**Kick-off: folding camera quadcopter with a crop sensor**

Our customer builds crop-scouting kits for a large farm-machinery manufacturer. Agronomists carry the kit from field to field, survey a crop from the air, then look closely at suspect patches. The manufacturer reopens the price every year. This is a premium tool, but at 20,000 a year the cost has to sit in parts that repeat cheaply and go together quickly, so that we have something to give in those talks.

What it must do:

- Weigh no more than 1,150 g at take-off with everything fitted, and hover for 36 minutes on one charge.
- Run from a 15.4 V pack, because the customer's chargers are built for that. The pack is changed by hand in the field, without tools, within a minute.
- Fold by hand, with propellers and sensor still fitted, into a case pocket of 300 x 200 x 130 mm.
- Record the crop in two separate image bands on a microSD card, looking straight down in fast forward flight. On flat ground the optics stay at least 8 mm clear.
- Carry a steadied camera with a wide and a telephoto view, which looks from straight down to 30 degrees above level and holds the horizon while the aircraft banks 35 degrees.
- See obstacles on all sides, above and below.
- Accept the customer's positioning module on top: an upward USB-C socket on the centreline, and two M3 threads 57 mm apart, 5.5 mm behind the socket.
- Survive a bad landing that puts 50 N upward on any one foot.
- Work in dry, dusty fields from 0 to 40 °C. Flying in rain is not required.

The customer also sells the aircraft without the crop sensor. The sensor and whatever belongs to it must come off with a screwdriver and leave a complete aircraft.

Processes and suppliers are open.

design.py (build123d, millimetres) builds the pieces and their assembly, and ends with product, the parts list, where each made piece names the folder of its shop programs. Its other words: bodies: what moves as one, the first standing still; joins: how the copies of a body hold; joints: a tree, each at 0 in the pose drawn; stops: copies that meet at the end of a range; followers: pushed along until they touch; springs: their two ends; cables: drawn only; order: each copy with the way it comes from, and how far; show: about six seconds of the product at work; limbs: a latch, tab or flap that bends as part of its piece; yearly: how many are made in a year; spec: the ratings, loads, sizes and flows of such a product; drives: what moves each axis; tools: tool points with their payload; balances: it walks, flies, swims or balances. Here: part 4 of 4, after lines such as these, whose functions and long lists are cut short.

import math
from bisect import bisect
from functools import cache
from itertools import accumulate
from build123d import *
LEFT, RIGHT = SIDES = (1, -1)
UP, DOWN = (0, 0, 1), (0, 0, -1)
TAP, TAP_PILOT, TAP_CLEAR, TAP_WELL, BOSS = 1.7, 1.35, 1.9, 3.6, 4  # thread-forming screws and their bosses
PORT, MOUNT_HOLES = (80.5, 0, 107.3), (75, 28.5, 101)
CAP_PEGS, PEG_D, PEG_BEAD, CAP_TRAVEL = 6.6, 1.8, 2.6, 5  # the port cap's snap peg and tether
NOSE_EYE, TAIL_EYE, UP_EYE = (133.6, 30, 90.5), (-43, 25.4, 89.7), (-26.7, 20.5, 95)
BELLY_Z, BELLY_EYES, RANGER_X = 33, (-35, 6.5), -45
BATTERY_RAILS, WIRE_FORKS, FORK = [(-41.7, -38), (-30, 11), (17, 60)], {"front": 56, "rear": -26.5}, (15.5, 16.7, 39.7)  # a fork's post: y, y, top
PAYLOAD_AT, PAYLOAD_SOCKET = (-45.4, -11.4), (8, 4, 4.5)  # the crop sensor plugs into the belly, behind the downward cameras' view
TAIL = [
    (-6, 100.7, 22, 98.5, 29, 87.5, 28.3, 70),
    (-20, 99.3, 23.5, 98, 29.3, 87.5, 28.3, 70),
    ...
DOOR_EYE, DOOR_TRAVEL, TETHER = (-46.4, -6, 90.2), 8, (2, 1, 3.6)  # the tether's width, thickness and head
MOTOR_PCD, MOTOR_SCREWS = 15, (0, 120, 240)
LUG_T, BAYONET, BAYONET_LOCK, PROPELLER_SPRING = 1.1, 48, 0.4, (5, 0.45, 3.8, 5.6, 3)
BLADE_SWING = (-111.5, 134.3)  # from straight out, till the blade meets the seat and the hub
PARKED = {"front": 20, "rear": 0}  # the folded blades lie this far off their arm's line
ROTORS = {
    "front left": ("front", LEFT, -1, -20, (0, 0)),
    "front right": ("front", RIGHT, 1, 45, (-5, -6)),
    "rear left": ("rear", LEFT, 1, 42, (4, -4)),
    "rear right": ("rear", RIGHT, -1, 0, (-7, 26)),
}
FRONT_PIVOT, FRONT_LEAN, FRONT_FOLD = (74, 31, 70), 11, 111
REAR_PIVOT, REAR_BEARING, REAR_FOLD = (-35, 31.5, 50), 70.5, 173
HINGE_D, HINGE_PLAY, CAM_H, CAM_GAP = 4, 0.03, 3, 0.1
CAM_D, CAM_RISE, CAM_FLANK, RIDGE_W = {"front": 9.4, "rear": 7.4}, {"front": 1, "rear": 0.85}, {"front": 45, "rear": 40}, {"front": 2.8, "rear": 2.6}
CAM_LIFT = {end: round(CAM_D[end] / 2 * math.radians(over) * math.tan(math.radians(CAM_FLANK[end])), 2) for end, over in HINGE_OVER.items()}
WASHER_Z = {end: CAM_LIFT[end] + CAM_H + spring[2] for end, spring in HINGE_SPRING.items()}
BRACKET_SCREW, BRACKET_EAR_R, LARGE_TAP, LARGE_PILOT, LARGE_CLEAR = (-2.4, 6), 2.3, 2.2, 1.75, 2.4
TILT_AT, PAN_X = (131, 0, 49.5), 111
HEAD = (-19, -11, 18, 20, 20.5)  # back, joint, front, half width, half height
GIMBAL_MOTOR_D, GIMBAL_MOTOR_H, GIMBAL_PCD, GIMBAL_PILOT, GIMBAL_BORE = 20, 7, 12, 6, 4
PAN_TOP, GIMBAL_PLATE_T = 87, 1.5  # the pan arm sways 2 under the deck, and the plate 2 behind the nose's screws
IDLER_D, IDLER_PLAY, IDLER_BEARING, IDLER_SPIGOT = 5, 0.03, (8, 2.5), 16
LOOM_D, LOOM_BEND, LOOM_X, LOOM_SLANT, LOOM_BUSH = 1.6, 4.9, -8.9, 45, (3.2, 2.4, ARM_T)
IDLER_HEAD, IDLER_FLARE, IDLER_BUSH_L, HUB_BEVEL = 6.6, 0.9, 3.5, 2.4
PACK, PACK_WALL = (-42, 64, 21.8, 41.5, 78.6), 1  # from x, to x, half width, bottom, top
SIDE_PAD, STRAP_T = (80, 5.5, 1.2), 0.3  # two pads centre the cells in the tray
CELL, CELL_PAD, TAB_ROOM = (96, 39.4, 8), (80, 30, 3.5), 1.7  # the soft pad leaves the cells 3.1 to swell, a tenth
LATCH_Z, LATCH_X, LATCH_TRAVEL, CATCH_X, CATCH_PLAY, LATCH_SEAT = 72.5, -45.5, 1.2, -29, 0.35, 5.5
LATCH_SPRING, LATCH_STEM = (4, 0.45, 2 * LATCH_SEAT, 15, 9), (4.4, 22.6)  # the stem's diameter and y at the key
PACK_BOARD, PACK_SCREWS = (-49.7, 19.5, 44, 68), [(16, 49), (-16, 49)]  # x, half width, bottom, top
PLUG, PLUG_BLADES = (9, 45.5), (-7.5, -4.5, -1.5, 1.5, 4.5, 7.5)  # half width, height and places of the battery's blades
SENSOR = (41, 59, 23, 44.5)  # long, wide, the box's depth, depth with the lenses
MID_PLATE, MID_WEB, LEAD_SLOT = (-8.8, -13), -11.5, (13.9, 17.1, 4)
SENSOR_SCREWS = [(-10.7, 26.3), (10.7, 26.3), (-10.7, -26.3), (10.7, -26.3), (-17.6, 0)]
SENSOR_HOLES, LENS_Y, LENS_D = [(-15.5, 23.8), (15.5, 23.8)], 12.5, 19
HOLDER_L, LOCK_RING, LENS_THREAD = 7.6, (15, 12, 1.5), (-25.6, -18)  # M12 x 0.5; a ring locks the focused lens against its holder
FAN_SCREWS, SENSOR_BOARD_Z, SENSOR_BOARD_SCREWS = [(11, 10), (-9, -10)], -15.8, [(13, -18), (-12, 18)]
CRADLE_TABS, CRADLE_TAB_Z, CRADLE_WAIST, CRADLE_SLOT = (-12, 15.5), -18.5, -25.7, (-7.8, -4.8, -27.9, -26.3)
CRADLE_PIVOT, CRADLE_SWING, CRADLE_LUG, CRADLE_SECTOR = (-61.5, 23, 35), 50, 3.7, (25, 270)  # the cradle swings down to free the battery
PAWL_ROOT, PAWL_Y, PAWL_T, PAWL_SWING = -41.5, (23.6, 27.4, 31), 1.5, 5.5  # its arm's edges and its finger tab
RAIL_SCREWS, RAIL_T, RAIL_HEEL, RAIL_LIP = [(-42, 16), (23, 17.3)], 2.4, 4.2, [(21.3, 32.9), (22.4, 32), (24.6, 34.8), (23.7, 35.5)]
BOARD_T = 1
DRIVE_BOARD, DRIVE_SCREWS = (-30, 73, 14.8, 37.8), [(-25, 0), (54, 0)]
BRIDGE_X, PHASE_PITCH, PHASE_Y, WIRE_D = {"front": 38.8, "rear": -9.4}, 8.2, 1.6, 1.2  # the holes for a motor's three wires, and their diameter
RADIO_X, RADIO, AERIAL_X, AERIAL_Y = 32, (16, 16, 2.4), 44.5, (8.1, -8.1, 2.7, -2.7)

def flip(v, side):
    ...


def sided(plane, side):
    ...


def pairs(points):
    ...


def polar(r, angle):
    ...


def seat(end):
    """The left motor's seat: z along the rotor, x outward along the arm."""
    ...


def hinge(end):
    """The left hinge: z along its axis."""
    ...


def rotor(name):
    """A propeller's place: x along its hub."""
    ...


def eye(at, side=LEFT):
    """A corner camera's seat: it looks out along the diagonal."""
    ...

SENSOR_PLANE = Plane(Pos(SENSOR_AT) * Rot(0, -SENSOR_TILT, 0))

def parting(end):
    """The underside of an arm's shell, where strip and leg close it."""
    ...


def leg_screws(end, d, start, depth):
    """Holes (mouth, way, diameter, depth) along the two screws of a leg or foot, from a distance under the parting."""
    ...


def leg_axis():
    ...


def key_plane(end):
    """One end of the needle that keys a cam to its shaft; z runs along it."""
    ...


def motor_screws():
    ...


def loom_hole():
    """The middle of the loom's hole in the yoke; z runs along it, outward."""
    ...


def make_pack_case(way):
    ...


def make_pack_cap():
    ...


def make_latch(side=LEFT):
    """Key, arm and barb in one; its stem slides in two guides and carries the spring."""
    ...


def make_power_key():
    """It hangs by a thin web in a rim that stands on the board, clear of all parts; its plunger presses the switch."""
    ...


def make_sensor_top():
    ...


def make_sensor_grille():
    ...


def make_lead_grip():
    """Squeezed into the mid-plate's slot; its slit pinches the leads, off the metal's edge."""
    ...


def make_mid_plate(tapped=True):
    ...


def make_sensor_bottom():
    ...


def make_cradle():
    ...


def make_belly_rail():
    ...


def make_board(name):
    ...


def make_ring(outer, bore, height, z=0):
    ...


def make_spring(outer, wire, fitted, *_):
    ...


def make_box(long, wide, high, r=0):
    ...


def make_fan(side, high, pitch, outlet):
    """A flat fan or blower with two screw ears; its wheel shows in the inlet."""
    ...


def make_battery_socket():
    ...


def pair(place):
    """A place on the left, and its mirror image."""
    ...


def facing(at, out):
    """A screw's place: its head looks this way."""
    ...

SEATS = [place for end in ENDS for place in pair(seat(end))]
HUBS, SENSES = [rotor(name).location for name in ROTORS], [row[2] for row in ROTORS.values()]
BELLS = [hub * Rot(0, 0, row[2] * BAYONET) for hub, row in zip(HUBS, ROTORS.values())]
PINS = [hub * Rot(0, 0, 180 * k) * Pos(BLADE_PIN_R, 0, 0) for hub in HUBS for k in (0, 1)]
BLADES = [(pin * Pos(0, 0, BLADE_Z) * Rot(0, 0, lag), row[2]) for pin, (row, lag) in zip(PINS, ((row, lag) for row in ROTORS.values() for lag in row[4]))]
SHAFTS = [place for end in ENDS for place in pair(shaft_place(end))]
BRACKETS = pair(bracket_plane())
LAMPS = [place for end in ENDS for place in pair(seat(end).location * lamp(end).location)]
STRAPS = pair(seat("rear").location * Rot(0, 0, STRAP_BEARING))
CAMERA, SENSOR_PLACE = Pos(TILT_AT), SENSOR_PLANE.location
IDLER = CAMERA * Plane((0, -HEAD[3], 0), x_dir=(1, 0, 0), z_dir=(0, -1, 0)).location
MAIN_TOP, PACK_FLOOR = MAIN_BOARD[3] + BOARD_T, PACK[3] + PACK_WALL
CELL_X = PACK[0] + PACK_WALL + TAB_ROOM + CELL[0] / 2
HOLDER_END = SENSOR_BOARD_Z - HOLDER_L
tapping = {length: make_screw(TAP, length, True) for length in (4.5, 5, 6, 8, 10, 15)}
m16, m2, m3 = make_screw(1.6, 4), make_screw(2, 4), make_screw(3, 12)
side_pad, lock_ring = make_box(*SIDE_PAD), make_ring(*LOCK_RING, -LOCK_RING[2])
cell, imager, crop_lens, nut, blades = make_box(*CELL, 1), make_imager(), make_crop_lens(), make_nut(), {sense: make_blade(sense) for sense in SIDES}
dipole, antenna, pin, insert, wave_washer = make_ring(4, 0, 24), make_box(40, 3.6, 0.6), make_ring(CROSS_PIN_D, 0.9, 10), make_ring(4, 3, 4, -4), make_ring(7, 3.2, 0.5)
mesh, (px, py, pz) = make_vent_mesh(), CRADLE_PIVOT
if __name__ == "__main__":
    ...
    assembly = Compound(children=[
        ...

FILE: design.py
        IDLER * Pos(0, 0, GIMBAL_MOTOR_H - 1.2 - IDLER_BEARING[1]) * make_ring(*LOOM_BUSH[:2], IDLER_BUSH_L),  # Idler bush-1
        Pos() * make_pack_case(-1),  # Battery tray-1
        Pos() * make_pack_case(1),  # Battery lid-1
        Pos() * make_pack_cap(),  # Battery cap-1
        *[Pos(CELL_X, 0, PACK_FLOOR + k * CELL[2]) * cell for k in range(4)],  # Cell
        Pos(CELL_X, 0, PACK_FLOOR + 4 * CELL[2]) * make_box(*CELL_PAD),  # Cell pad-1
        *[place * side_pad for place in pair(Plane((CELL_X, CELL[1] / 2, PACK_FLOOR + 0.5 + SIDE_PAD[1] / 2), x_dir=(1, 0, 0), z_dir=(0, 1, 0)))],  # Side pad
        Pos() * make_battery_socket(),  # Battery socket-1
        Plane((PACK_BOARD[0] + BOARD_T, 0, 0), x_dir=UP, z_dir=(-1, 0, 0)).location * make_board("pack"),  # Battery board-1
        *[facing((PACK_BOARD[0] + BOARD_T, y, z), (1, 0, 0)) * tapping[4.5] for y, z in PACK_SCREWS],  # Battery board screw
        Pos() * make_power_key(),  # Power key-1
        Pos() * make_latch(LEFT),  # Left latch-1
        Pos() * make_latch(RIGHT),  # Right latch-1
        facing((LATCH_X, -LATCH_SEAT, LATCH_Z), (0, 1, 0)) * make_spring(*LATCH_SPRING),  # Latch spring-1
        Pos() * make_belly_rail(),  # Belly rail-1
        *[facing((x, y, BELLY_Z - RAIL_HEEL), DOWN) * tapping[10] for x, y in pairs(RAIL_SCREWS[:1])],  # Heel screw
        *[facing((x, y, BELLY_Z - RAIL_T), DOWN) * tapping[8] for x, y in pairs(RAIL_SCREWS[1:])],  # Rail screw
        SENSOR_PLACE * make_cradle(),  # Cradle-1
        *[place * m3 for place in pair(facing((px, py + 3.3, pz), (0, 1, 0)))],  # Pivot screw
        *[place * wave_washer for place in pair(facing((px, py - 0.4, pz), (0, 1, 0)))],  # Pivot washer
        *[place * nut for place in pair(facing((px, py - 3.5, pz), (0, -1, 0)))],  # Pivot nut
        SENSOR_PLACE * make_sensor_top(),  # Sensor top-1
        SENSOR_PLACE * make_sensor_grille(),  # Sensor grille-1
        SENSOR_PLACE * make_mid_plate(),  # Sensor mid-plate-1
        SENSOR_PLACE * make_lead_grip(),  # Lead grip-1
        SENSOR_PLACE * make_sensor_bottom(),  # Sensor bottom-1
        *[SENSOR_PLACE * Pos(x, y, -1.5) * tapping[15] for x, y in SENSOR_SCREWS],  # Sensor screw
        SENSOR_PLACE * Pos(1, 0, MID_PLATE[0]) * make_fan(25, 6, 20, False),  # Sensor fan-1
        *[SENSOR_PLACE * Pos(x, y, MID_PLATE[0] + 2) * m16 for x, y in FAN_SCREWS],  # Fan screw
        SENSOR_PLACE * Pos(0, 0, SENSOR_BOARD_Z) * make_board("sensor"),  # Sensor board-1
        SENSOR_PLACE * Pos(0, 0, SENSOR_BOARD_Z + BOARD_T) * make_box(15, 15, 1.3),  # Sensor processor-1
        SENSOR_PLACE * Pos(0, 0, SENSOR_BOARD_Z + BOARD_T + 1.3) * make_box(14, 14, 0.65),  # Sensor thermal pad-1
        *[SENSOR_PLACE * facing((x, y, SENSOR_BOARD_Z), DOWN) * m16 for x, y in SENSOR_BOARD_SCREWS],  # Sensor board screw
        SENSOR_PLACE * Pos(0, LENS_Y, 0) * imager,  # Red imager-1
        SENSOR_PLACE * Pos(0, -LENS_Y, 0) * imager,  # Infrared imager-1
        *[SENSOR_PLACE * Pos(0, side * LENS_Y, 0) * crop_lens for side in SIDES],  # Crop lens
        *[SENSOR_PLACE * Pos(0, side * LENS_Y, HOLDER_END) * lock_ring for side in SIDES],  # Lens lock ring
        *[place * tapping[6] for x in CRADLE_TABS for place in pair(SENSOR_PLACE * facing((x, SENSOR[1] / 2 + 2.2, CRADLE_TAB_Z), (0, 1, 0)))],  # Cradle screw
    ])


# The product


def nth(name, k, each=1):
    """The copies of a piece that belong to the k-th of several like units."""
    return [f"{name}-{k * each + i + 1}" for i in range(each)]


def ones(*names):
    return [f"{name}-1" for name in names]


def xyz(v):
    return [round(c, 4) for c in Vector(v)]


def put(copies, way=None, travel=40, **words):
    return {"put": copies, **({"from": xyz(way), "travel": travel} if way is not None else {}), **words}


def group(name, steps, way=None, travel=40, **words):
    return [{"group": name, "steps": steps}, put(["@" + name], way, travel, **words)]


def made(material, finish, *names):
    return {name: {"folder": name.lower().replace(" ", "_").replace("-", "_"), "material": material, "finish": finish} for name in names}


def bought(name, grams=None, finish="black plastic", material=None, **words):
    return {"bought": name, **({"grams": grams, "finish": finish} if grams else {}), **({"material": material} if material else {}), **words}


def thread(male, d, pitch, start, end):
    return {"male": male, "d": d, "pitch": pitch, "from": xyz(start), "to": xyz(end)}


def joint(name, kind, parent, at, axis, **words):
    return {"name": name, "type": kind, "on": parent, "moves": name, "at": xyz(at), "axis": xyz(axis), **words}


def along(body, *points, plane=Plane.XY):
    return [(body, plane.from_local_coords(p)) for p in points]


def headings(places):
    """At each of its points a cable heads from the one before to the next."""
    return [(b - a).normalized() for a, b in zip(places[:1] + places[:-1], places[1:] + places[-1:])]


def cable(d, finish, *runs, side=LEFT):
    owners, places = zip(*((body, flip(p, side)) for run in runs for body, p in run))
    return {"d": d, "finish": finish, "through": [[body, xyz(p), xyz(way)] for body, p, way in zip(owners, places, headings(places))]}


def parked(name):
    """A propeller turned across its arm, with both blades laid back along it."""
    end, side, sense, _, lags = ROTORS[name]
    hub = rotor(name)
    angle = hub.x_dir.get_signed_angle(sided(seat(end), side).x_dir, hub.z_dir) + 90 + PARKED[end] * side
    return {f"{name} rotor": round(angle * sense) % 360, f"{name} blade 1": 90 - lags[0], f"{name} blade 2": -90 - lags[1]}


GREY, BLACK, GREEN = "#596069 plastic", "#26272b plastic", "#55c425 plastic"
LEAD, RED, COAX, FLEX, BRAID = "black rubber", "#d01c28 plastic", "#3a3c40 rubber", "#c8862a plastic", "black cloth"
SENSE_NAMES = {1: "Anticlockwise", -1: "Clockwise"}
FORE, AFT, PORTSIDE, STARBOARD = (1, 0, 0), (-1, 0, 0), (0, 1, 0), (0, -1, 0)
SHELL, NYLON, ALLOY, CAM_STEEL = "PC-ABS", "PA6-GF30", "aluminium A380", "alloy steel 42CrMo4"
M16, MOTOR = "ISO7045 M1.6x4 with locking patch", "frameless outrunner motor 2008, 12 slots, 14 magnets, 15.4 V 10 A"
GIMBAL_MOTOR = "hollow-shaft gimbal motor 20 x 7 with Hall sensors, 12 V 0.5 A"
TAPPERS = {4.5: ["Drive board screw", "Battery board screw"], 5: ["Satellite board screw", "Hinge screw", "Leg screw"], 15: ["Sensor screw"],
           6: ["Cover screw", "Belly screw", "Nose screw", "Tail screw", "Main board screw", "Cradle screw"], 8: ["Strap screw", "Rail screw"],
           10: ["Heel screw"]}

pieces = {
    **made(SHELL, GREY, "Frame", "Top cover", "Belly cover", "Nose cap", "Battery tray", "Battery lid"),
    **made(SHELL, BLACK, "Tail housing", "Battery cap", "Left latch", "Right latch", "Cheek cap"),
    **made(SHELL, GREEN, "Sensor top", "Sensor bottom"),
    **made(SHELL, "white plastic", "Sensor grille"),
    **made(NYLON, GREY, "Left front arm", "Right front arm", "Left rear arm", "Right rear arm", "Front strip", "Rear strip", "Front leg", "Rear foot"),
    **made(NYLON, BLACK, *(f"{sense} {name}" for sense in SENSE_NAMES.values() for name in ("propeller seat", "propeller hub", "blade")), "Hub bar",
           "Left leg extension", "Right leg extension", "Extension strap", "Belly rail", "Cradle", "Idler hub"),
    **made("PC", "clear", "Beacon dome", "Lamp lens"),
    **made("silicone", "#596069 rubber", "Port cap"),
    **made("silicone", "black rubber", "Damper", "Power key", "Lead grip"),
    **made("TPE", BLACK, "Data door"),
    **made("PC", BLACK, "Bay liner"),
    **made(CAM_STEEL, "steel", "Front hinge plate", "Rear hinge plate", "Front cam", "Rear cam"),
    **made(CAM_STEEL, "blackened steel", "Rear hinge bracket"),
    **made("stainless steel 420", "stainless steel", "Front hinge shaft", "Rear hinge shaft", "Rotor shaft"),
    **made("stainless steel 303", "stainless steel", "Idler pin", "Hinge bush"),
    **made("stainless steel 304", "stainless steel", "Blade rivet", "Propeller spring", "Latch spring"),
    **made("spring steel", "steel", "Front hinge spring", "Rear hinge spring"),
    **made("aluminium 6061-T6", "#1f2023 paint", "Motor base", "Bell"),
    **made("aluminium 5052-H32", "aluminium", "Gimbal plate"),
    **made(ALLOY, "#26272b paint", "Pan arm", "Yoke", "Camera head", "Camera back"),
    **made(ALLOY, "aluminium", "Heat sink", "Sensor mid-plate"),
    **made("FR4", "green", "Main board", "Drive board", "Satellite board", "Battery board", "Sensor board"),
    **{name: bought(f"TAPPING {TAP}x{length}") for length, names in TAPPERS.items() for name in names},
    **{name: bought(M16) for name in ("Blower screw", "Seat screw", "Gimbal stator screw", "Gimbal rotor screw", "Camera screw", "Fan screw", "Sensor board screw")},
    "Bracket screw": bought(f"TAPPING {LARGE_TAP}x10"),
    "Motor screw": bought("ISO7045 M2x4 with locking patch"),
    "Pivot screw": bought("ISO7045 M3x12"),
    "Pivot washer": bought("wave washer 7 x 3.2, free 1.0, 200 N/mm", 0.05, "stainless steel", "stainless spring steel 301"),
    "Blade washer": bought("felt washer 5.5 x 3 x 1", 0.01, "black felt", "felt"),
    "Rivet washer": bought("washer ISO 7092, 2.2 x 4.5 x 0.3", 0.03, "stainless steel", "stainless steel 304"),
    "Rotor shim": bought("shim 3 x 4.5 x 0.2, picked from 0.1 to 0.3 for 0.05 of end play", 0.01, "brass", "brass"),
    "Cam key": bought("needle roller DIN 5402 1.5 x 6.8", 0.09, "steel", "bearing steel 100Cr6"),
    "Payload socket": bought("six-way latching socket with flex tail, 1 A", 0.4),
    "Cable bush": bought("slit silicone sleeve 3.2 x 2.4 x 2", 0.01, "black rubber", "silicone"),
    "Idler bush": bought("slit silicone sleeve 3.2 x 2.4 x 3.5", 0.02, "black rubber", "silicone"),
    "Vent mesh": bought("self-adhesive dust mesh 19 x 8.5 x 0.2", 0.03, "black plastic", "PET"),
    "Intake foam": bought("self-adhesive open-cell filter foam, 20 pores an inch, 41 x 8 x 3", 0.03, "black rubber", "foam"),
    "Pivot nut": bought("ISO10511 M3"),
    "Hinge washer": bought("ISO7089 M4"),
    "Front hinge clip": bought("DIN6799 3.2"),
    "Rear hinge clip": bought("DIN6799 2.3"),
    "Rotor clip": bought("DIN6799 2.3"),
    "Cross pin": bought("coiled spring pin ISO 8750 1.5 x 10", 0.1, "blackened steel", "spring steel"),
    "Accessory insert": bought("INSERT M3x4"),
    "Motor bearing outer": bought("ball bearing MR83ZZ 3x8x3", 0.5, "steel"),
    "Motor bearing inner": bought("ball bearing MR83ZZ 3x8x3", 0.2, "steel"),
    "Idler bearing outer": bought("ball bearing MR85ZZ 5x8x2.5", 0.2, "steel"),
    "Idler bearing inner": bought("ball bearing MR85ZZ 5x8x2.5", 0.15, "steel"),
    "Stator": bought(MOTOR, 14, "copper"),
    "Magnet ring": bought(MOTOR, 8.5, "blackened steel"),
    "Gimbal stator": bought(GIMBAL_MOTOR, 5, "#26272b paint", threads=[thread(False, 1.6, 0.35, (x, y, 0), (x, y, 3)) for x, y in motor_screws()]),
    "Gimbal rotor": bought(GIMBAL_MOTOR, 4, "#26272b paint",
                           threads=[thread(False, 1.6, 0.35, (x, y, GIMBAL_MOTOR_H), (x, y, GIMBAL_MOTOR_H - 2.6)) for x, y in motor_screws()]),
    "Wide camera": bought("camera module 4/3, 20 MP, with shutter and inertial sensor, 3.3 V 1.5 W", 30),
    "Tele camera": bought("camera module 1/2, 12 MP, telephoto, 3.3 V 0.6 W", 9),
    "Wide window": bought("coated cover glass 0.6", 0.8, "clear", "glass"),
    "Tele window": bought("coated cover glass 0.6, small", 0.4, "clear", "glass"),
    "Fisheye camera": bought("fisheye camera module, 3.3 V 0.2 W", 2.2),
    "Vision camera": bought("wide-angle camera module, 3.3 V 0.15 W", 0.7),
    "Rangefinder": bought("infrared rangefinder module with landing lamp, 3.3 V 0.5 W", 1.2),
    "Beacon lamp": bought("LED strobe module, 5 V 0.3 W mean", 0.4, "chrome"),
    "Arm lamp": bought("LED lamp module, 5 V 0.1 W", 0.1, "#c8862a plastic"),
    "Leg antenna": bought("sleeve dipole antenna 2.4 and 5.8 GHz", 0.8, "brass"),
    "Arm antenna": bought("film dipole antenna 2.4 and 5.8 GHz", 0.3),
    "Patch antenna": bought("ceramic satellite patch antenna 18 x 18 x 4", 6, "#c9b99a plastic"),
    "Accessory socket": bought("upright USB-C socket", 0.9, "stainless steel"),
    "Processor": bought("flight and vision processor module 15 x 15, 5 V 6 W", 1),
    "Radio module": bought("shielded 2.4 and 5.8 GHz control and video transceiver with amplifiers for four aerials, SDIO, 16 x 16, 5 V 1.5 W", 1.5, "stainless steel"),
    "Sensor processor": bought("image processor module with memory 15 x 15, 5 V 5 W", 1),
    "Inertial module": bought("damped inertial module with barometer, 3.3 V 0.1 W", 4),

    **{name: bought("thermal gap pad 14 x 14 x 1.0", 0.4, "grey rubber", "silicone") for name in ("Thermal pad", "Radio thermal pad")},
    "Sensor thermal pad": bought("thermal gap pad 14 x 14 x 0.65", 0.3, "grey rubber", "silicone"),
    "Blower": bought("blower fan 30 x 30 x 7, 5 V 0.8 W", 7),
    "Sensor fan": bought("fan 25 x 25 x 6, 5 V 0.4 W", 4.5),
    "Battery plug": bought("six-blade battery plug, 40 A", 2.5),
    "Battery socket": bought("six-way battery socket, 40 A", 2.5),
    "Cell": bought("lithium polymer pouch cell 3.85 V 5000 mAh with thermistor", 73, "aluminium"),
    "Cell pad": bought("soft foam pad 80 x 30 x 3.5", 0.4, "black rubber", "foam"),
    "Side pad": bought("soft foam pad 80 x 5.5 x 1.2", 0.03, "black rubber", "foam"),
    **{f"{band} imager": bought(f"12 MP imager with M12 lens holder and {wave} nm band filter, 3.3 V 0.5 W", 2.5,
                                threads=[thread(False, 12, 0.5, (0, 0, HOLDER_END), (0, 0, SENSOR_BOARD_Z - 1.5))])
       for band, wave in (("Red", 650), ("Infrared", 840))},
    "Crop lens": bought("M12 lens, 60 degrees", 8, threads=[thread(True, 12, 0.5, *((0, 0, z) for z in LENS_THREAD))]),
    "Lens lock ring": bought("lens lock ring M12 x 0.5, 15 x 1.5", 0.25, "#1f2023 paint", "aluminium 6061-T6",
                             threads=[thread(False, 12, 0.5, (0, 0, -LOCK_RING[2]), (0, 0, 0))]),
}
pieces["Blade rivet"]["set"] = True

bodies, joints, joins, stops, followers, springs, drives, arm_steps, propeller_steps = {"frame": ones("Frame")}, [], [], [], [], [], [], [], []
BLADE_COPIES = [f"{SENSE_NAMES[sense]} blade-{[s for _, s in BLADES[:k + 1]].count(sense)}" for k, (_, sense) in enumerate(BLADES)]

for k, (name, (end, side, sense, _, lags)) in enumerate(ROTORS.items()):
    front, n, hand = end == "front", k % 2, "Left" if side == LEFT else "Right"
    arm, cam, spinner = f"{name} arm", f"{name} detent", f"{name} rotor"
    base, hub, pin, bell = Plane(SEATS[k]), Plane(HUBS[k]), Plane(SHAFTS[k]), Plane(BELLS[k])
    up, out = base.z_dir, pin.z_dir
    shell, washer, bracket = f"{hand} {end} arm-1", f"Hinge {'washer' if front else 'bush'}-{n + 1}", f"Rear hinge bracket-{n + 1}"
    plate, detent, shaft, spring, clip = (f"{end.title()} {piece}-{n + 1}" for piece in ("hinge plate", "cam", "hinge shaft", "hinge spring", "hinge clip"))
    strip, foot, aerial = (f"{piece}-{n + 1}" for piece in (("Front strip", "Front leg", "Leg antenna") if front else ("Rear strip", "Rear foot", "Arm antenna")))
    (lens, led, key, cross_pin, motor_base, stator, magnets, can, axle, shim, axle_clip, pusher, top_bar) = (f"{piece}-{k + 1}" for piece in (
        "Lamp lens", "Arm lamp", "Cam key", "Cross pin", "Motor base", "Stator", "Magnet ring", "Bell", "Rotor shaft",
        "Rotor shim", "Rotor clip", "Propeller spring", "Hub bar"))
    coupling, propeller = (f"{SENSE_NAMES[sense]} propeller {piece}-{SENSES[:k + 1].count(sense)}" for piece in ("seat", "hub"))
    outers, inners, rivets, wings = nth("Motor bearing outer", k, 2), nth("Motor bearing inner", k, 2), nth("Blade rivet", k, 2), BLADE_COPIES[2 * k:2 * k + 2]
    felts, burrs, leg_bolts = nth("Blade washer", k, 2), nth("Rivet washer", k, 2), nth("Leg screw", k, 2)
    extension = [f"{hand} leg extension-1", *nth("Extension strap", n), *nth("Strap screw", n)]

    bodies[arm] = [shell, strip, foot, aerial, lens, led, motor_base, stator, *outers, *nth("Motor screw", k, 3), *leg_bolts,
                   *([shaft, key, spring, washer, clip, cross_pin] if front else [plate, *nth("Hinge screw", k, 2), *extension])]
    bodies[cam] = [detent]
    bodies[spinner] = [can, magnets, axle, shim, axle_clip, coupling, pusher, propeller, top_bar, *inners, *rivets, *felts, *burrs, *nth("Seat screw", k, 2)]
    joins += [[strip, shell, "glue"], [aerial, foot if front else strip, "glue"], [lens, foot if front else shell, "glue"],
              [led, foot if front else shell, "glue"], [stator, motor_base, "glue"], [magnets, can, "glue"], [axle, can, "press"],
              *([ring, motor_base, "press"] for ring in outers), *([ring, axle, "press"] for ring in inners),
              *([rivet, held, "stake"] for rivet, burr in zip(rivets, burrs) for held in (burr, propeller)),
              [cross_pin, shaft, "press"], [key, shaft, "press"], [pusher, axle, "press"]]

    # The fold: a sprung cam holds the arm against its stops, open and folded
    fold, carrier = FRONT_FOLD if front else REAR_FOLD, arm if front else "frame"
    behind = name.replace("front", "rear")
    first = {**parked(name), **parked(behind), **({f"{behind} arm": REAR_FOLD} if front else {})}
    joints += [joint(arm, "hinge", "frame", sided(hinge(end), side).origin, out * side * (1 if front else -1), range=[0, fold], holds_by=[detent, plate], lifted=True,
                     after=first),
               joint(cam, "slide", carrier, pin.origin, out, range=[0, round(CAM_RISE[end] - CAM_GAP - CAM_LIFT[end], 2)]), joint(spinner, "hinge", arm, base.origin, up * sense)]
    stops += [{"joint": arm, "at": at, "between": [shell, "Frame-1" if front else bracket]} for at in (0, fold)]
    followers.append({"joint": cam, "between": [detent, plate], "toward": -1})
    springs.append({"copy": spring, "from": [cam, xyz(pin.offset(CAM_LIFT[end] + CAM_H).origin)], "to": [carrier, xyz(pin.offset(WASHER_Z[end]).origin)]})
    drives.append({"joint": spinner, "by": [stator, magnets], "rated": 0.04, "peak": 0.11, "speed": 8000 * 6})
    for i, (blade, lag) in enumerate(zip(wings, lags)):
        flap, ends = f"{name} blade {i + 1}", [round(sense * angle - lag, 1) for angle in BLADE_SWING]
        bodies[flap] = [blade]
        joints.append(joint(flap, "hinge", spinner, PINS[2 * k + i].position, up, range=sorted(ends), holds_by=[felts[i], blade]))
        stops += [{"joint": flap, "at": at, "between": [blade, piece]} for at, piece in zip(ends, (coupling, propeller))]

    motor = [put([motor_base]), put([outers[0], inners[0]], -up, 10), put([outers[1], inners[1]], up, 10), put([stator], up, 15),
             *group(f"{name} bell", [put([can]), put([axle], up, 25), put([magnets], -up, 15), put([pusher], up, 15), put([coupling], up, 15),
                                     put(nth("Seat screw", k, 2), up, 15)], up, 25),
             put([shim], -up, 5), put([axle_clip], -bell.x_dir, 16)]
    key_way, screw_way = Plane(SHAFTS[k] * key_plane(end).location).z_dir, base.from_local_coords(leg_screws(end, 0, 0, 0)[0][1]) - base.origin
    hinge_steps = [put([shaft]), put([plate], out, 16), put([detent], out, 12), put([key], key_way, 9), put([spring], out, 10), put([washer], out, 5),
                   put([clip], -pin.x_dir, 8)]
    below, lamp_out = -sided(Plane(seat(end).location * parting(end).location), side).z_dir, Plane(LAMPS[k]).z_dir
    lamp_steps = [put([led], lamp_out, 8), put([lens], lamp_out, 8)]
    steps = [put([shell]), *group(f"{name} motor", motor, up, 15), put(nth("Motor screw", k, 3), -up, 20)]
    if front:
        steps += [put([strip], below, 10), *group(f"{name} leg", [put([foot]), put([aerial], Plane(SEATS[k] * leg_axis().location).z_dir, 45), *lamp_steps], -screw_way, 10),
                  put(leg_bolts, -screw_way, 12)]
        arm_steps += [*group(arm, steps, out.cross(base.x_dir).cross(out), 25), *group(f"{name} hinge", hinge_steps, out, 35), put(nth("Hinge screw", k, 2), out, 20),
                      put([cross_pin], pin.x_dir, 13)]
    else:
        # It comes off as it goes on: two screws free it with its bracket, and the pin is then punched through
        strap, down = Plane(STRAPS[n]).x_dir, -Plane(BRACKETS[n]).z_dir
        steps += [*lamp_steps, *group(f"{name} strip", [put([strip]), put([aerial], -below, 5)], below, 10), put([foot], -up, 10), put(leg_bolts, -up, 10),
                  put(extension[:1], -strap, 40), put(extension[1:2], strap, 10), put(extension[2:], strap, 15),
                  *group(f"{name} hinge", hinge_steps, -out, 25), put(nth("Hinge screw", k, 2), -out, 20), put([bracket], -out, 12), put([cross_pin], down, 12)]
        arm_steps += [*group(arm, steps, down, 30), put(nth("Bracket screw", n, 2), down, 30)]
    propeller_steps += group(f"{name} propeller", [put([propeller]), put(wings, up, 10), put(felts, up, 10), put([top_bar], up, 10), put(burrs, -up, 5),
                                                   put(rivets, up, 12)], up, 15,
                             turn={"at": xyz(base.origin), "axis": xyz(up), "angle": sense * BAYONET})

bodies.update({
    "pan": [*ones("Pan arm", "Gimbal rotor"), "Gimbal stator-2", *nth("Gimbal rotor screw", 0, 2), *nth("Gimbal stator screw", 1, 2)],
    "roll": [*ones("Yoke", "Cable bush", "Idler pin", "Idler bush", "Idler bearing inner"), "Gimbal rotor-2", "Gimbal stator-3", *nth("Cheek cap", 0, 2),
             *nth("Gimbal rotor screw", 1, 2),
             *nth("Gimbal stator screw", 2, 2)],
    "tilt": [*ones("Camera head", "Camera back", "Wide camera", "Tele camera", "Wide window", "Tele window", "Idler hub", "Idler bearing outer"), "Gimbal rotor-3",
             *nth("Gimbal rotor screw", 2, 2), *nth("Camera screw", 0, 4)],
    "battery": [*ones("Battery tray", "Battery lid", "Battery cap", "Cell pad", "Battery socket", "Battery board", "Power key", "Latch spring"),
                *nth("Cell", 0, 4), *nth("Side pad", 0, 2), *nth("Battery board screw", 0, 2)],
    "data door": ones("Data door"),
    "port cap": ones("Port cap"),
    "left latch": ones("Left latch"),
    "right latch": ones("Right latch"),
    "cradle": [*ones("Cradle", "Sensor top", "Sensor grille", "Sensor mid-plate", "Sensor bottom", "Sensor fan", "Sensor board", "Sensor processor",
                     "Sensor thermal pad", "Lead grip", "Red imager", "Infrared imager"),
               *nth("Sensor screw", 0, 5), *nth("Cradle screw", 0, 4),
               *(copy for name in ("Fan screw", "Sensor board screw", "Crop lens", "Lens lock ring") for copy in nth(name, 0, 2))],
})
joints += [
    joint("pan", "hinge", "frame", (PAN_X, 0, PAN_TOP), UP, range=[-27, 27]),
    joint("roll", "hinge", "pan", TILT_AT, FORE, range=[-45, 45]),
    joint("tilt", "hinge", "roll", TILT_AT, STARBOARD, range=[-135, 100]),
    joint("cradle", "hinge", "frame", flip(CRADLE_PIVOT, 0), STARBOARD, range=[0, CRADLE_SWING], holds_by=["Pivot washer-1", "Cradle-1"], lifted=True,
          after={"pawl": PAWL_SWING}),
    joint("battery", "slide", "frame", (PACK[0], 0, LATCH_Z), AFT, range=[0, 120], comes_out=True, lifted=True, holds_by=["Left latch-1", "Frame-1"],
          after={"pawl": PAWL_SWING, "cradle": CRADLE_SWING, "left latch": LATCH_TRAVEL, "right latch": LATCH_TRAVEL}),
    joint("data door", "slide", "frame", (TAIL[-1][0], 0, MAIN_TOP), AFT, range=[0, DOOR_TRAVEL], holds_by=["Data door-1", "Tail housing-1"]),
    joint("port cap", "slide", "frame", PORT, UP, range=[0, CAP_TRAVEL], holds_by=["Port cap-1", "Top cover-1"]),
    joint("left latch", "slide", "battery", (LATCH_X, LATCH_SEAT, LATCH_Z), STARBOARD, range=[0, LATCH_TRAVEL]),
    joint("right latch", "slide", "battery", (LATCH_X, -LATCH_SEAT, LATCH_Z), PORTSIDE, range=[0, LATCH_TRAVEL]),
]
drives += [{"joint": axis, "by": [f"Gimbal stator-{k + 1}", f"Gimbal rotor-{k + 1}"], "rated": 0.015, "peak": 0.03, "speed": 100} for k,
           axis in enumerate(("pan", "roll", "tilt"))]
stops += [{"joint": "cradle", "at": at, "between": ["Cradle-1", "Belly rail-1"]} for at in (0, CRADLE_SWING)]
stops += [{"joint": name, "at": at, "between": between} for name, travel, between in (
    ("data door", DOOR_TRAVEL, ones("Data door", "Tail housing")), ("port cap", CAP_TRAVEL, ones("Port cap", "Top cover"))) for at in (0, travel)]
PAWL_Z = BELLY_Z - RAIL_HEEL + PAWL_T / 2
limbs = [{"name": "pawl", "of": "Belly rail-1", "box": [[CRADLE_PIVOT[0] - 1, PAWL_Y[0] - 0.2, PAWL_Z - 1], [PAWL_ROOT, PAWL_Y[2] + 1, PAWL_Z + 1]],
          "at": [PAWL_ROOT, PAWL_Y[0], PAWL_Z], "axis": list(STARBOARD), "range": [0, PAWL_SWING]}]
springs.append({"copy": "Latch spring-1", "from": ["left latch", [LATCH_X, LATCH_SEAT, LATCH_Z]], "to": ["right latch", [LATCH_X, -LATCH_SEAT, LATCH_Z]]})
# The battery's case is welded by ultrasound on beads that aren't drawn, its cells, the pads and the bay's liners are taped, and the knurled inserts are pressed in hot
joins += [[*ones(a, b), how] for a, b, how in (
    ("Beacon dome", "Tail housing", "glue"), ("Beacon lamp", "Tail housing", "glue"), ("Intake foam", "Top cover", "glue"),
    ("Thermal pad", "Processor", "glue"), ("Sensor thermal pad", "Sensor processor", "glue"),
    ("Rangefinder", "Belly cover", "glue"), ("Payload socket", "Belly cover", "glue"),
    ("Radio module", "Main board", "solder"), ("Radio thermal pad", "Radio module", "glue"),
    ("Processor", "Main board", "solder"), ("Inertial module", "Main board", "solder"), ("Battery plug", "Drive board", "solder"),
    ("Patch antenna", "Satellite board", "solder"), ("Accessory socket", "Satellite board", "solder"), ("Sensor processor", "Sensor board", "solder"),
    ("Wide camera", "Camera head", "glue"), ("Tele camera", "Camera head", "glue"), ("Wide window", "Camera head", "glue"), ("Tele window", "Camera head", "glue"),
    ("Idler hub", "Camera head", "glue"), ("Idler bearing outer", "Idler hub", "glue"), ("Idler pin", "Yoke", "glue"), ("Cable bush", "Yoke", "glue"),
    ("Idler bush", "Idler pin", "glue"),
    ("Idler bearing inner", "Idler pin", "glue"),
    ("Battery lid", "Battery tray", "weld"),
    ("Battery cap", "Battery tray", "weld"), ("Battery cap", "Battery lid", "weld"), ("Battery socket", "Battery tray", "glue"), ("Cell", "Battery tray", "glue"))]
joins += [[f"{name}-{k + 1}", f"{host}-1", how] for name, hosts, how in (
    ("Fisheye camera", ["Nose cap"] * 2 + ["Tail housing"] * 2, "glue"), ("Vision camera", ["Tail housing"] * 2 + ["Belly cover"] * 2, "glue"),
    ("Accessory insert", ["Top cover"] * 2, "press"), ("Vent mesh", ["Top cover"] * 2, "glue"), ("Bay liner", ["Frame"] * 2, "glue"), ("Side pad", ["Cell"] * 2, "glue"),
    ("Cheek cap", ["Yoke"] * 2, "glue"), ("Red imager", ["Sensor board"], "solder"), ("Infrared imager", ["Sensor board"], "solder")) for k, host in enumerate(hosts)]
joins += [[f"Cell-{k}", f"Cell-{k + 1}", "glue"] for k in (1, 2, 3)] + [["Cell pad-1", "Cell-4", "glue"]]


def round_root(arm, lift=0):
    """From a front arm's window, round its root and into the frame."""
    return [*along(arm, *((x, y, z + lift) for x, y, z in ((-126.3, 2, 13.7), (-130, 5.6, 13.7), (-135, 8.2, 14), (-139.5, 9, 14.8))), plane=seat("front")),
            *along("frame", (66.1, 29, 72.5 + lift), (66, 24, 72.8 + lift))]


def motor_wires(end, side, *runs):
    """A motor's three loose wires, without a plug. They lie together as far as their fork in the belly; from there each goes to its hole in the drive board."""
    line, aside, wires = [point for run in runs for point in run], Vector(AFT), [[], [], []]
    for (body, p), way in zip(line, headings([p for _, p in line])):
        aside = (aside - way * aside.dot(way)).normalized()
        for k, wire in enumerate(wires):
            wire.append((body, p + aside.rotate(Axis((0, 0, 0), way), 120 * k) * (WIRE_D / math.sqrt(3))))
    fork, top = line[-1][1], DRIVE_BOARD[3] + BOARD_T + WIRE_D / 2 + 0.1
    on_to = math.copysign(1, BRIDGE_X[end] - fork.X)
    for k, wire in enumerate(sorted(wires, key=lambda wire: -wire[-1][1].Z), -1):
        x = BRIDGE_X[end] + on_to * k * PHASE_PITCH
        straight = [(x - on_to * 11, fork.Y, top - 1.3 * (k + 1))] * (k > -1)
        wire += along("frame", *straight, (x - on_to * 5.5, fork.Y - 0.3, top - 0.4), (x - on_to * 1.4, 15.3, top), (x, 10.5, top), (x, 6, top), (x, PHASE_Y, top - 0.2))
    return [cable(WIRE_D, LEAD, wire, side=side) for wire in wires]


def arm_cables(end, arm, side):
    """Motor wires, lamp lead and aerial, side by side through the arm and its hinge. The wires' loop lets the belly down 30 to solder them;
    at the rear it lies behind the bay's liner, and at the front ahead of the battery's plug."""
    wire_hole, fork = [(-MOTOR_PCD / 2, 0, 3.4), (-MOTOR_PCD / 2, 0, 0.6)], (WIRE_FORKS[end], FORK[1] + 1.15, FORK[2] - 1.5)
    return [
        *motor_wires(end, side, along(arm, *wire_hole, (-8.8, 0, -2.6), (-12.3, 0, -4.2), (-17, 0, -3.9), (-26, 0, -2), (-70, 0, 6), (-110, 0, 12), (-121.5, 0, 13.2),
                                      plane=seat("front")), round_root(arm),
                     along("frame", (67.5, 17, 72.4), (70.8, 9, 69.5), (71.5, 4.5, 63), (71.5, 8, 57), (71.5, 15.5, 54.5), (71.5, 21.5, 50), (70, 23, 44.5), (67, 21, 40),
                           (62.5, 18.1, 38.4), fork)),
        cable(0.8, LEAD, along(arm, (11.3, 0, -13.6), (6.5, 0, -12), (-3, 1, -6.8), (-13.5, 2, -4), (-24, 2, -2), (-70, 2, 4), (-118, 1, 11.6), plane=seat("front")),
              round_root(arm, -1.2), along("frame", (69.5, 18, 71.7), (73.5, 11, 75), (74, 11, 80), (71, 16, 82.3), (63, 21.5, 83), (53.5, 23, 85.6), (50.6, 17, 86)), side=side),
        cable(0.8, COAX, along(arm, (-1.3, 0, -19.7), (-1, 0, -13), (-4, -1, -7), (-13, -2, -4), (-24, -2, -1), (-70, -1, 7.5), (-118, 0, 14.3), plane=seat("front")),
              round_root(arm, 1.2), along("frame", (68.5, 18, 74.5), (74, 12.3, 76), (76, 11.5, 80), (73, 17.5, 82.5), (63, 24, 82.5), (50, 24.5, 83.5), (46.3, 19.5, 85.8),
                                          (45.5, 13, 86.2), (AERIAL_X, AERIAL_Y[0], 86)), side=side),
        cable(3.4, BRAID, round_root(arm), side=side),
    ] if end == "front" else [
        *motor_wires(end, side, along(arm, *wire_hole, (-8.7, 0, -2.7), (-12, 0, -4.6), (-16.5, 0, -4.8), (-26, 0, -3.7), (-70, 0, 2), (-106, 0, 6.8), plane=seat("rear")),
                     along(arm, (-2.2, -9.5, 10.1), (-2.4, -7.1, 7.4), (-2.5, -6.9, 2), plane=hinge("rear")),
                     along("frame", (-42.1, 31, 46.8), (-40.9, 27.5, 45.7), (-35.9, 25.2, 44.3), (-30.8, 24.6, 46.7), (-27.4, 24.4, 48.1), (-21.1, 24.3, 51.5), (-15.9, 24.4, 49.6),
                           (-15.2, 24.6, 45.2), (-19.3, 24.7, 42.1), (-26.5, 24.7, 43.8), (-31.2, 24.8, 41.2), (-35.1, 24.1, 39.4), (-36.6, 21.1, 37.6), (-35, 18.2, 36.4),
                           (-31.6, 17.4, 36), fork)),
        cable(0.8, LEAD, along(arm, (12.9, 0, -8), (9, 0, -8), (0, 2, -6), (-12, 2, -6), (-24, 2, -5), (-70, 1, 0), (-108, 0, 4), plane=seat("rear")),
              along(arm, (0.5, -9, 10), (0.5, -6.5, 5), (0.3, -6.5, 0), plane=hinge("rear")),
              along("frame", (-41.8, 29, 49.5), (-39.5, 24.8, 50.3), (-34, 23.9, 51.3), (-26, 24.3, 52.8), (-17, 24.6, 53.6), (-9, 24.6, 57), (-5, 24.4, 65), (-4.5, 24.2, 78.5),
                    (-2, 23.8, 83), (4.5, 22.3, 85.8), (7, 17, 86)), side=side),
        cable(0.8, COAX, along(arm, (-93, 0, 0.5), (-99, -2, 4), (-108, -2, 8), plane=seat("rear")),
              along(arm, (1.5, -9, 10), (1.2, -7.6, 5), (0.8, -7.6, 0), plane=hinge("rear")),
              along("frame", (-42.8, 28.7, 50.3), (-40, 24.6, 51.5), (-34, 23.8, 52.4), (-26, 24.3, 53.9), (-17.5, 24.6, 54.7), (-11, 24.6, 58), (-8, 24.4, 65), (-7.5, 24.2, 78.5),
                    (-4.5, 25.2, 83), (5, 26, 83.5), (14, 26.2, 83.5), (34, 25, 83.3), (41.5, 22.5, 85), (42.3, 17, 85.8), (41.8, 8, 85.8), (AERIAL_X, AERIAL_Y[2], 86)),
              side=side),
    ]


def pack_strap(layer, pole, *start):
    """From the battery's board to the socket. Plus and minus are taped face to face along the cells' left side, so that their fields cancel at the compass."""
    y, x, z = CELL[1] / 2 + 0.3 + layer * (STRAP_T + 0.05), PACK[0] + PACK_WALL + 0.85 - layer * (STRAP_T + 0.05), 53
    return cable(STRAP_T, "copper", along("battery", *start, (x, 8.2, 58), (x, 12, 54.5), (x, 16, z), (x + 0.1, y - 1.2, z), (x + 1.3, y - 0.1, z), (x + 4, y, z), (-26, y, z),
                                          (45, y, z), (55.5, y, z), (58.6, y - 1, z), (59.6 + layer * 0.35, 15.5, z), (59.6 + layer * 0.35, 10, z),
                                          (60, pole + 2.5, 52.2), (60.5, pole, 49)))


def loom_turn():
    """Through the yoke's cheek, and under its cap into the idler pin."""
    hole = loom_hole()
    start = hole.offset(1.3).origin
    centre = start + Vector(*polar(LOOM_BEND, 90 - LOOM_SLANT))
    return [*(hole.offset(t).origin for t in (-1.6, 0)), *(centre + Vector(*polar(LOOM_BEND, angle)) for angle in range(270 - LOOM_SLANT, 361, 15))]


def tail_loop(*start):
    """A tail camera's flex; its loop lies flat over the main board."""
    return along("frame", *start, (-30.5, 17, 89), (-29.5, 11, 90), (-27.5, 5, 90.6), (-24, 2.5, 90.8), (-20.8, 5.5, 90.6), (-20, 12, 89.6), (-20.2, 19, 88.4),
                 (-21.6, 23.3, 87), (-24.3, 23.3, 85.6), (-25, 20.3, 85.3), (-25, 17, 85.3))


def payload_lead(d, finish, k, *start):
    """Out of the notch in the crop sensor's top, past the cradle's pivot and up into the belly's socket."""
    x, y = PAYLOAD_AT
    return cable(d, finish, along("cradle", *start, plane=SENSOR_PLANE),
                 along("frame", (-62, y - 1.2 * k, 31.5), (-55, y - 0.6 * k, 28.2 - k), (x - 4, y, 28 - 1.2 * k), (x - 0.8 + 1.7 * k, y, 30 - 0.5 * k), (x + 2 * k, y, BELLY_Z + 1)))


# Supply rails
#   VBAT 15.4 V, 40 A peak: four cells, battery board (50 A fuse, monitor, cut-off switches, key), six-blade plug, drive board
#   MAIN 15.4 V 2.5 A: 4 A fuse on the drive board, four-core lead with 7 A plugs, main board
#   5 V 3 A for processor and radio (1.5 A), 5 V 2 A for lamps, beacon, blower and port (0.8 A), and 3.3 V 2 A: three converters on the main board
#   PORT 5 V 0.5 A: a switch that cuts a short off at 0.85 A, satellite board's lead, accessory socket
#   SENSOR 15.4 V 0.6 A: 1.5 A fuse on the drive board, payload socket; the sensor board makes its own 5 V and 3.3 V
# Loads and signals
#   4 rotor motors, 10 A peak each: a controller with its own 12 V converter, six switches, three shunts and three dividers each on the drive board; three AWG 22 wires
#   3 gimbal motors, 0.5 A each, with two Hall sensors each: three bridges on the main board; flex from motor to motor through their bores
#   wide and tele camera and the head's inertial sensor, 3.3 V 0.64 A: main board; loom of 18 AWG 44 micro-coax and six AWG 34 supply wires (0.07 V lost, there and back)
#     through the pan and roll motors and the idler pin
#   8 vision cameras and the rangefinder, 3.3 V: main board, a link each; one branched flex each for the nose, the belly and each side of the tail
#   arm lamps, beacon and blower, 5 V: switched on the main board; two-core leads
#   4 aerials: radio module, coax. Satellite board: main board, ten-core lead. Sensor fan, 5 V: sensor board
#   battery gauge (the pack cuts its bus with its minus lead), motor commands and the crop sensor's trigger and position: eight-way flex between drive board and main board
cables = [
    *(one for name, (end, side, *_) in ROTORS.items() for one in arm_cables(end, f"{name} arm", side)),
    # Battery: tabs from cell to cell, cells and taps to board, and plus, minus and the gauge's bus from board to socket
    *(cable(0.3, "copper", along("battery", *((CELL_X - CELL[0] / 2 - out, 14 * (-1) ** k, PACK_FLOOR + k * CELL[2] + up) for out, up in ((0, -4), (0.35, 0), (0, 4)))))
      for k in (1, 2, 3)),
    cable(0.4, "copper", along("battery", (-39.3, 6.5, 70.5), (-40, 6.5, 68.5), (-40.2, 5.5, 64), (-41.3, 4, 61.5), (-45, 2.5, 59), (-46, -1, 51.5), (-48.5, -2.6, 48.7))),
    cable(0.4, "copper", along("battery", (-39.3, -6.5, 46.5), (-40, -6.5, 48.5), (-40.2, -6.5, 56), (-41.5, -7, 58.4), (-44, -9.5, 58.5), (-46, -14, 57), (-48.5, -16.2, 55.8))),
    cable(0.6, FLEX, along("battery", (-39.3, -2, 61), (-42, -2.5, 60.5), (-45, -5, 57), (-46, -7.3, 50.5), (-48.5, -7.8, 47.9))),
    pack_strap(0, PLUG_BLADES[0] + 1.5, (-48.5, 11, 48.7), (-45.5, 8.5, 51.5), (-43.6, 5.5, 57.6), (-41.5, 6, 59.3)),
    pack_strap(1, PLUG_BLADES[-1] - 1.5, (-48.5, 16.8, 55.8), (-45.5, 11.5, 57.5), (-43.6, 7.2, 59), (-41.6, 6.7, 59)),
    cable(0.5, FLEX, along("battery", (-48.5, -11, 47.9), (-45, -9.5, 50), (-44, -4.5, 56), (-42.3, -3.5, 58.6), (-40.4, -4, 58.4), (-40.2, -6, 55.3), (-40.4, -10, 53), (-40.4, -17.5, 53),
                           (-39.7, -19.7, 53), (-37.5, -20.2, 53), (-29, -20.2, 53), (45, -20.2, 53), (55, -20.2, 53), (59, -18.6, 53), (61.5, -12, 52.5), (62, -3, 51.5),
                           (61, 0, 49))),
    # From board to board, and to beacon and blower
    cable(1.2, LEAD, along("frame", (57.5, -10, 39.8), (59.2, -13.5, 39.8), (63.5, -14.7, 39.8), (72, -12, 41), (76, -6, 47), (77, -10.5, 55), (76.5, -11.5, 62), (75, -6, 70),
                           (73.5, -6, 78), (70.5, -9, 81.6), (62, -20, 81.6), (44, -21.5, 81.4), (37.5, -23.5, 83), (35.7, -21.5, 85.2), (35.5, -17, 85.5))),
    cable(0.4, FLEX, along("frame", (57.5, 10, 39.6), (59, 13.3, 39.8), (65, 13.5, 39.8), (72, 11.5, 41), (76, 5, 47), (77, 10.5, 55), (76.5, 11.5, 62), (75, 3, 70),
                           (73, 0, 78.5), (69, -1, 80.8), (58, -7, 80.7), (42, -16, 80.7), (28, -21, 81), (23.8, -22, 84), (23.5, -17, 85.3))),
    cable(0.8, LEAD, along("frame", (88.5, -13.4, 95), (84, -10.5, 93), (76, -2, 92.5), (68, 14, 92), (58, 22, 91), (42, 24.5, 89.5), (30, 24, 87.3), (27, 17, 86))),
    cable(0.8, RED, along("frame", (-36, 0, 95), (-36.3, -0.3, 91.5), (-39, -1, 89.4), (-43, 0.5, 89.2), (-44, 6, 89.3), (-41, 10.5, 89.8), (-36, 12, 90.5),
                          (-33.7, 15, 91.2), (-33.4, 19.5, 91.8), (-33.6, 22.3, 90.6), (-34, 23, 88.3), (-34.6, 21, 86.6), (-34.7, 17, 86))),
    cable(0.8, RED, along("frame", (38, 15, 92), (38, 20, 92), (38, 22.6, 90.6), (38, 22.8, 87.8), (38, 20.5, 86.2), (38, 17, 86))),
    # Gimbal: the cameras, then the pan, roll and tilt motors
    cable(LOOM_D, COAX, along("frame", (55, 0, 85.5), (59, -0.4, 86), (63.5, -0.8, 87.5), (73, -1, 88.6), (90, -1, 91.5), (100, -0.8, 93.3), (105, -0.7, 93.7),
                              (109.1, -0.7, 92.1), (111, -0.7, 88)),
          along("pan", (111, -0.7, 83), (110.8, -0.7, 78), (108.8, -0.6, 74.4), (104.5, 0, 72.9), (99, 3, 72.3), (94.5, 8.5, 69.5), (89.5, 10, 65), (85.5, 6, 60),
                (84.3, 1.3, 55.5), (86.3, 0, 51.2), (91, 0, 49.2)),
          along("roll", (97, 0.6, 49), (101, -0.6, 49.9), (102.9, -3.9, 52), (102.8, -8.3, 53.3), (102.6, -14, 52.6), (102.8, -19.6, 51.6), (104.6, -23.4, 50.8),
                (108.5, -25, 50.2), (113, -25.2, 49.7), (116.5, -25.1, 49.5), (119, -25.5, 49.5)),
          along("roll", *loom_turn(), plane=Plane(CAMERA)), along("tilt", (131, -21, 49.5), (131, -16, 48.5), (131, -11.1, 46))),
    cable(0.4, FLEX, along("tilt", (123.1, 1, 50), (120, 2, 53), (120, 4, 58), (123.1, 5, 60))),
    cable(0.4, FLEX, along("frame", (68, 7, 85.3), (74, 6, 85.5), (82, 2.5, 85.8), (94, 1.5, 85.8), (101, 1, 85.8))),
    cable(0.4, FLEX, along("frame", (101.5, 3, 85.8), (98, 4, 88), (101, 3, 91), (108, 1.2, 91.3), (111, 1, 88)),
          along("pan", (111, 1, 78.5), (107, 1.5, 75.7), (97, 0, 74), (94.5, 0, 66), (93.7, 0, 59.5))),
    cable(0.4, FLEX, along("pan", (93.7, 3, 59), (93.5, 9.5, 62), (89.5, 10, 59.5), (88, 4, 52.5), (90.5, 1.4, 50)),
          along("roll", (99.8, 1.3, 50), (101.7, 2.6, 51), (102, 6, 52.3), (102, 13, 52), (102.1, 20.5, 51), (104.2, 24.3, 50.5), (109, 25.6, 50), (121, 25.8, 49.5))),
    # Vision: nose, tail and belly
    cable(0.4, FLEX, along("frame", (129.4, 25.8, 90.5), (125, 21, 92.5), (118, 8, 94), (100, -4, 94), (80, -5, 88), (73, -6.5, 85.5), (68, -6.5, 85.3))),
    cable(0.4, FLEX, along("frame", (129.4, -25.8, 90.5), (125, -21, 92.5), (118, -10, 93), (100, -6, 92), (81, -4.5, 86.3), (73, -9, 85.4), (68, -9.5, 85.3))),
    *(cable(0.4, FLEX, tail_loop(*start), side=side) for side in SIDES for start in ([(-38.8, 21.2, 89.7), (-35, 19.5, 89)], [(-26.7, 20.5, 90.5), (-28.5, 20, 89.2)])),
    cable(0.4, FLEX, along("frame", (-43, 5, 37.7), (-41, 6, 40), (-38, 6, 40), (-36, 6.5, 39))),
    cable(0.4, FLEX, along("frame", (-35, 5.5, 39), (-35, 2, 40), (-35, -2, 40), (-35, -5.5, 39))),
    cable(0.4, FLEX, along("frame", (-35, -7.5, 39), (-35.5, -12, 40), (-35, -19, 40), (-31, -22.3, 39.9), (-22, -22.3, 39.9), (-14, -23.2, 39.8), (-7, -24, 42.5),
                           (-3, -24, 48), (-8, -23.8, 56), (-6, -23.7, 66), (-6, -23.6, 79), (-4, -22.5, 84), (-3.4, -17, 85.3))),
    # Crop sensor: plus, minus and the three-core data lead; the payload socket's flex; the fan
    payload_lead(1, RED, 1, (15.5, 2.6, -14.8), (15.5, 2.4, -10), (15.8, 5, -6), (17, 11, -5.5), (20, 12.8, 0), (21, 5, 2), (23, -8, 0), (23, -18, -9), (26.5, -16.5, -17.5)),
    payload_lead(1, LEAD, 0, (15.5, 0.2, -14.8), (15.5, 0.6, -10), (15.4, 1.5, -6.2), (16.5, 5.5, -3.6), (20, 6, -2), (23, 2, -1), (22, -8, -3), (22, -15, -10), (27, -14, -18)),
    payload_lead(1, "white plastic", -1, (15.5, -3.5, -14.8), (15.5, -2.4, -12.8), (15.5, -2.4, -10), (15.8, -3, -5), (19, -5, -3), (22.5, -8.5, -5.5), (23.5, -11.5, -11),
                 (27.5, -11.5, -18.5)),
    cable(0.4, FLEX, along("frame", (*PAYLOAD_AT, BELLY_Z + PAYLOAD_SOCKET[2]), (-43.5, -11.4, 39.5), (-38, -11, 39.8), (-32, -9.5, 39.7), (-28.5, -8.8, 39.6))),
    cable(0.6, RED, along("cradle", (13.5, -1, -7.5), (15.1, -1, -9), (15.4, -1, -13), (12.5, 0, -14.6), plane=SENSOR_PLANE)),
]

EYES = [eye(at, side).z_dir for at in (NOSE_EYE, TAIL_EYE) for side in SIDES]
SKY = SENSOR_PLANE.z_dir


def both_sides(name, way, travel=15, k=0):
    return [put([copy], flip(way, side), travel) for copy, side in zip(nth(name, k, 2), SIDES)]


airframe_steps = [
    put(ones("Frame")),
    *group("nose", [put(ones("Nose cap")), *(put([f"Fisheye camera-{k + 1}"], EYES[k], 12) for k in (0, 1))], FORE, 15), put(nth("Nose screw", 0, 2), AFT, 12),
    *arm_steps,
    put(nth("Damper", 0, 4), UP, 15),
    *group("gimbal mount", [put(ones("Gimbal plate")), put(ones("Gimbal stator", "Gimbal rotor"), DOWN, 10), put(nth("Gimbal stator screw", 0, 2), UP, 10)], UP, 30),
    *group("gimbal arm", [put(ones("Pan arm")), put(["Gimbal stator-2", "Gimbal rotor-2"], FORE, 10), put(nth("Gimbal stator screw", 1, 2), AFT, 10),
                          put(ones("Yoke"), FORE, 10), put(nth("Gimbal rotor screw", 1, 2), FORE, 15)], path=[[0, 0, -1.5], [70, 0, 0]]),
    put(nth("Gimbal rotor screw", 0, 2), DOWN, 15),
    *group("camera", [put(ones("Camera head")), put(["Gimbal stator-3", "Gimbal rotor-3"], PORTSIDE, 10), put(nth("Gimbal rotor screw", 2, 2), STARBOARD, 10),
                      put(ones("Wide camera"), AFT, 35), put(ones("Tele camera"), AFT, 35), put(ones("Wide window", "Tele window"), FORE, 5),
                      put(ones("Idler hub"), STARBOARD, 8),
                      put(ones("Idler bearing outer", "Idler bearing inner"), STARBOARD, 8), put(ones("Camera back"), AFT, 12), put(nth("Camera screw", 0, 4), AFT, 15)],
           path=[[0, -1.1, 0], [45, 0, 0]]),
    put(nth("Gimbal stator screw", 2, 2), PORTSIDE, 10), put(ones("Idler pin"), STARBOARD, 12), put(ones("Idler bush"), STARBOARD, 10),
    put(ones("Cable bush"), loom_hole().z_dir, 8),
    *both_sides("Cheek cap", PORTSIDE, 6),
    # The rear arms' leads are laid up the bay's sides and shut in; the motors' wires are soldered with the belly let down, and its flex is fed up through the deck
    *both_sides("Bay liner", STARBOARD, 8),
    *group("belly", [put(ones("Belly cover")), put(nth("Vision camera", 1, 2), DOWN, 10), put(ones("Rangefinder"), UP, 12), put(ones("Payload socket"), UP, 10),
                     *group("drive board", [put(ones("Drive board")), put(ones("Battery plug"), UP, 10)], UP, 12), put(nth("Drive board screw", 0, 2), UP, 12)],
           DOWN, 20),
    put(nth("Belly screw", 0, 4), DOWN, 15),
    # Every flex but the tail's is plugged while the main board lies bare
    *group("main board", [put(ones("Main board")), put(ones("Processor", "Radio module", "Inertial module"), UP, 10),
                          put(ones("Thermal pad", "Radio thermal pad"), UP, 10)], UP, 20),
    put(ones("Heat sink"), UP, 20), put(nth("Main board screw", 0, 4), UP, 20), put(ones("Blower"), UP, 15), put(nth("Blower screw", 0, 2), UP, 15),
    *group("top cover", [put(ones("Top cover")), put(nth("Accessory insert", 0, 2), UP, 10), put(nth("Vent mesh", 0, 2), DOWN, 12), put(ones("Intake foam"), DOWN, 12),
                         *group("satellite board", [put(ones("Satellite board")), put(ones("Patch antenna", "Accessory socket"), UP, 10)], DOWN, 20),
                         put(nth("Satellite board screw", 0, 4), DOWN, 15), put(ones("Port cap"), UP, 6)], UP, 30),
    put(nth("Cover screw", 0, 4), DOWN, 60),

    # The tail's sockets lie behind the heat sink and the top cover, and its flexes and lead reach them with the housing held 30 over its place
    *group("tail", [put(ones("Tail housing")), *(put([f"Fisheye camera-{k + 1}"], EYES[k], 12) for k in (2, 3)), put(nth("Vision camera", 0, 2), UP, 10),
                    put(ones("Beacon lamp"), UP, 8), put(ones("Beacon dome"), UP, 8)], UP, 35),
    *both_sides("Tail screw", PORTSIDE), put(ones("Data door"), AFT, 10),
    put(ones("Belly rail"), DOWN, 12), put(nth("Heel screw", 0, 2) + nth("Rail screw", 0, 2), DOWN, 15),
]

order = [
    put(ones("Battery tray")), put(ones("Battery socket"), UP, 25),
    *group("cells", [put(ones("Cell")), *(put([f"Cell-{k}"], UP, 10) for k in (2, 3, 4)), put(ones("Cell pad"), UP, 10), *both_sides("Side pad", PORTSIDE, 5)], UP, 25),
    put(ones("Battery lid"), UP, 25),
    *group("battery cap", [put(ones("Battery cap")), put(ones("Power key"), FORE, 25), put(ones("Battery board"), FORE, 20),
                           put(nth("Battery board screw", 0, 2), FORE, 20),
                           put(ones("Left latch"), path=[[0, -3, 0], [25, 0, 0]]), put(ones("Right latch"), path=[[0, 3, 0], [25, 0, 0]]),
                           put(ones("Latch spring"), FORE, 20)], AFT, 25),
    *group("airframe", airframe_steps, FORE, 135, aside={"Left latch-1": [0, -LATCH_TRAVEL, 0], "Right latch-1": [0, LATCH_TRAVEL, 0]}),
    *group("sensor", [put(ones("Sensor mid-plate")), put(ones("Lead grip"), SKY, 8), put(ones("Sensor thermal pad"), -SKY, 10),
                      *group("sensor board", [put(ones("Sensor board")), put(ones("Sensor processor"), SKY, 10), put(ones("Red imager", "Infrared imager"), -SKY, 10)], -SKY, 12),
                      put(nth("Sensor board screw", 0, 2), -SKY, 12), put(ones("Sensor fan"), SKY, 12), put(nth("Fan screw", 0, 2), SKY, 12),
                      put(ones("Sensor grille"), SKY, 15),
                      put(ones("Sensor top"), SKY, 15), put(ones("Sensor bottom"), -SKY, 15), put(nth("Sensor screw", 0, 5), SKY, 25),
                      *(step for k in (1, 2) for step in group(f"crop lens {k}", [put([f"Crop lens-{k}"]), put([f"Lens lock ring-{k}"], SKY, 10)], -SKY, 12)),
                      put(ones("Cradle"), -SKY, 35), *both_sides("Cradle screw", PORTSIDE), *both_sides("Cradle screw", PORTSIDE, k=1)], AFT, 30),
    put(nth("Pivot washer", 0, 2), (-0.28, 0, -0.96), 15), *both_sides("Pivot screw", PORTSIDE), *both_sides("Pivot nut", STARBOARD, 8),
    *propeller_steps,
]


def spun(turns):
    return {f"{name} rotor": 360 * turns + parked(name)[f"{name} rotor"] for name in ROTORS}


show = [
    {"move": {**spun(2), "tilt": -90}, "seconds": 1.2, "steady": True},
    {"move": {**spun(4), "tilt": -20, "pan": 25}, "seconds": 0.9, "steady": True},
    {"move": {**spun(6), "tilt": 0, "pan": -15, "roll": 30}, "seconds": 0.9, "steady": True},
    {"move": {**spun(7), "pan": 0, "roll": 0}, "seconds": 0.7},
    {"move": {key: angle for name in ROTORS for key, angle in parked(name).items() if "blade" in key}, "seconds": 0.7},
    {"move": {"rear left arm": REAR_FOLD, "rear right arm": REAR_FOLD}, "seconds": 1},
    {"move": {"front left arm": FRONT_FOLD, "front right arm": FRONT_FOLD}, "seconds": 1},
]

product = {
    "name": "Folding camera quadcopter with crop sensor",
    "yearly": 20000,
    "pieces": pieces,
    "bodies": bodies,
    "joins": joins,
    "joints": joints,
    "stops": stops,
    "followers": followers,
    "limbs": limbs,
    "springs": springs,
    "drives": drives,
    "tools": [{"on": "Camera head-1", "at": xyz(Vector(TILT_AT) + (HEAD[2], 0, 0)), "payload_kg": 0}],
    "balances": True,
    "cables": cables,
    "order": order,
    "show": show,
    "spec": {"grams": 1040, "volts": 15.4, "run_hours": 0.6},  # the aircraft's 915 g, and an estimated 125 g for sensor, cradle and leg extensions
}
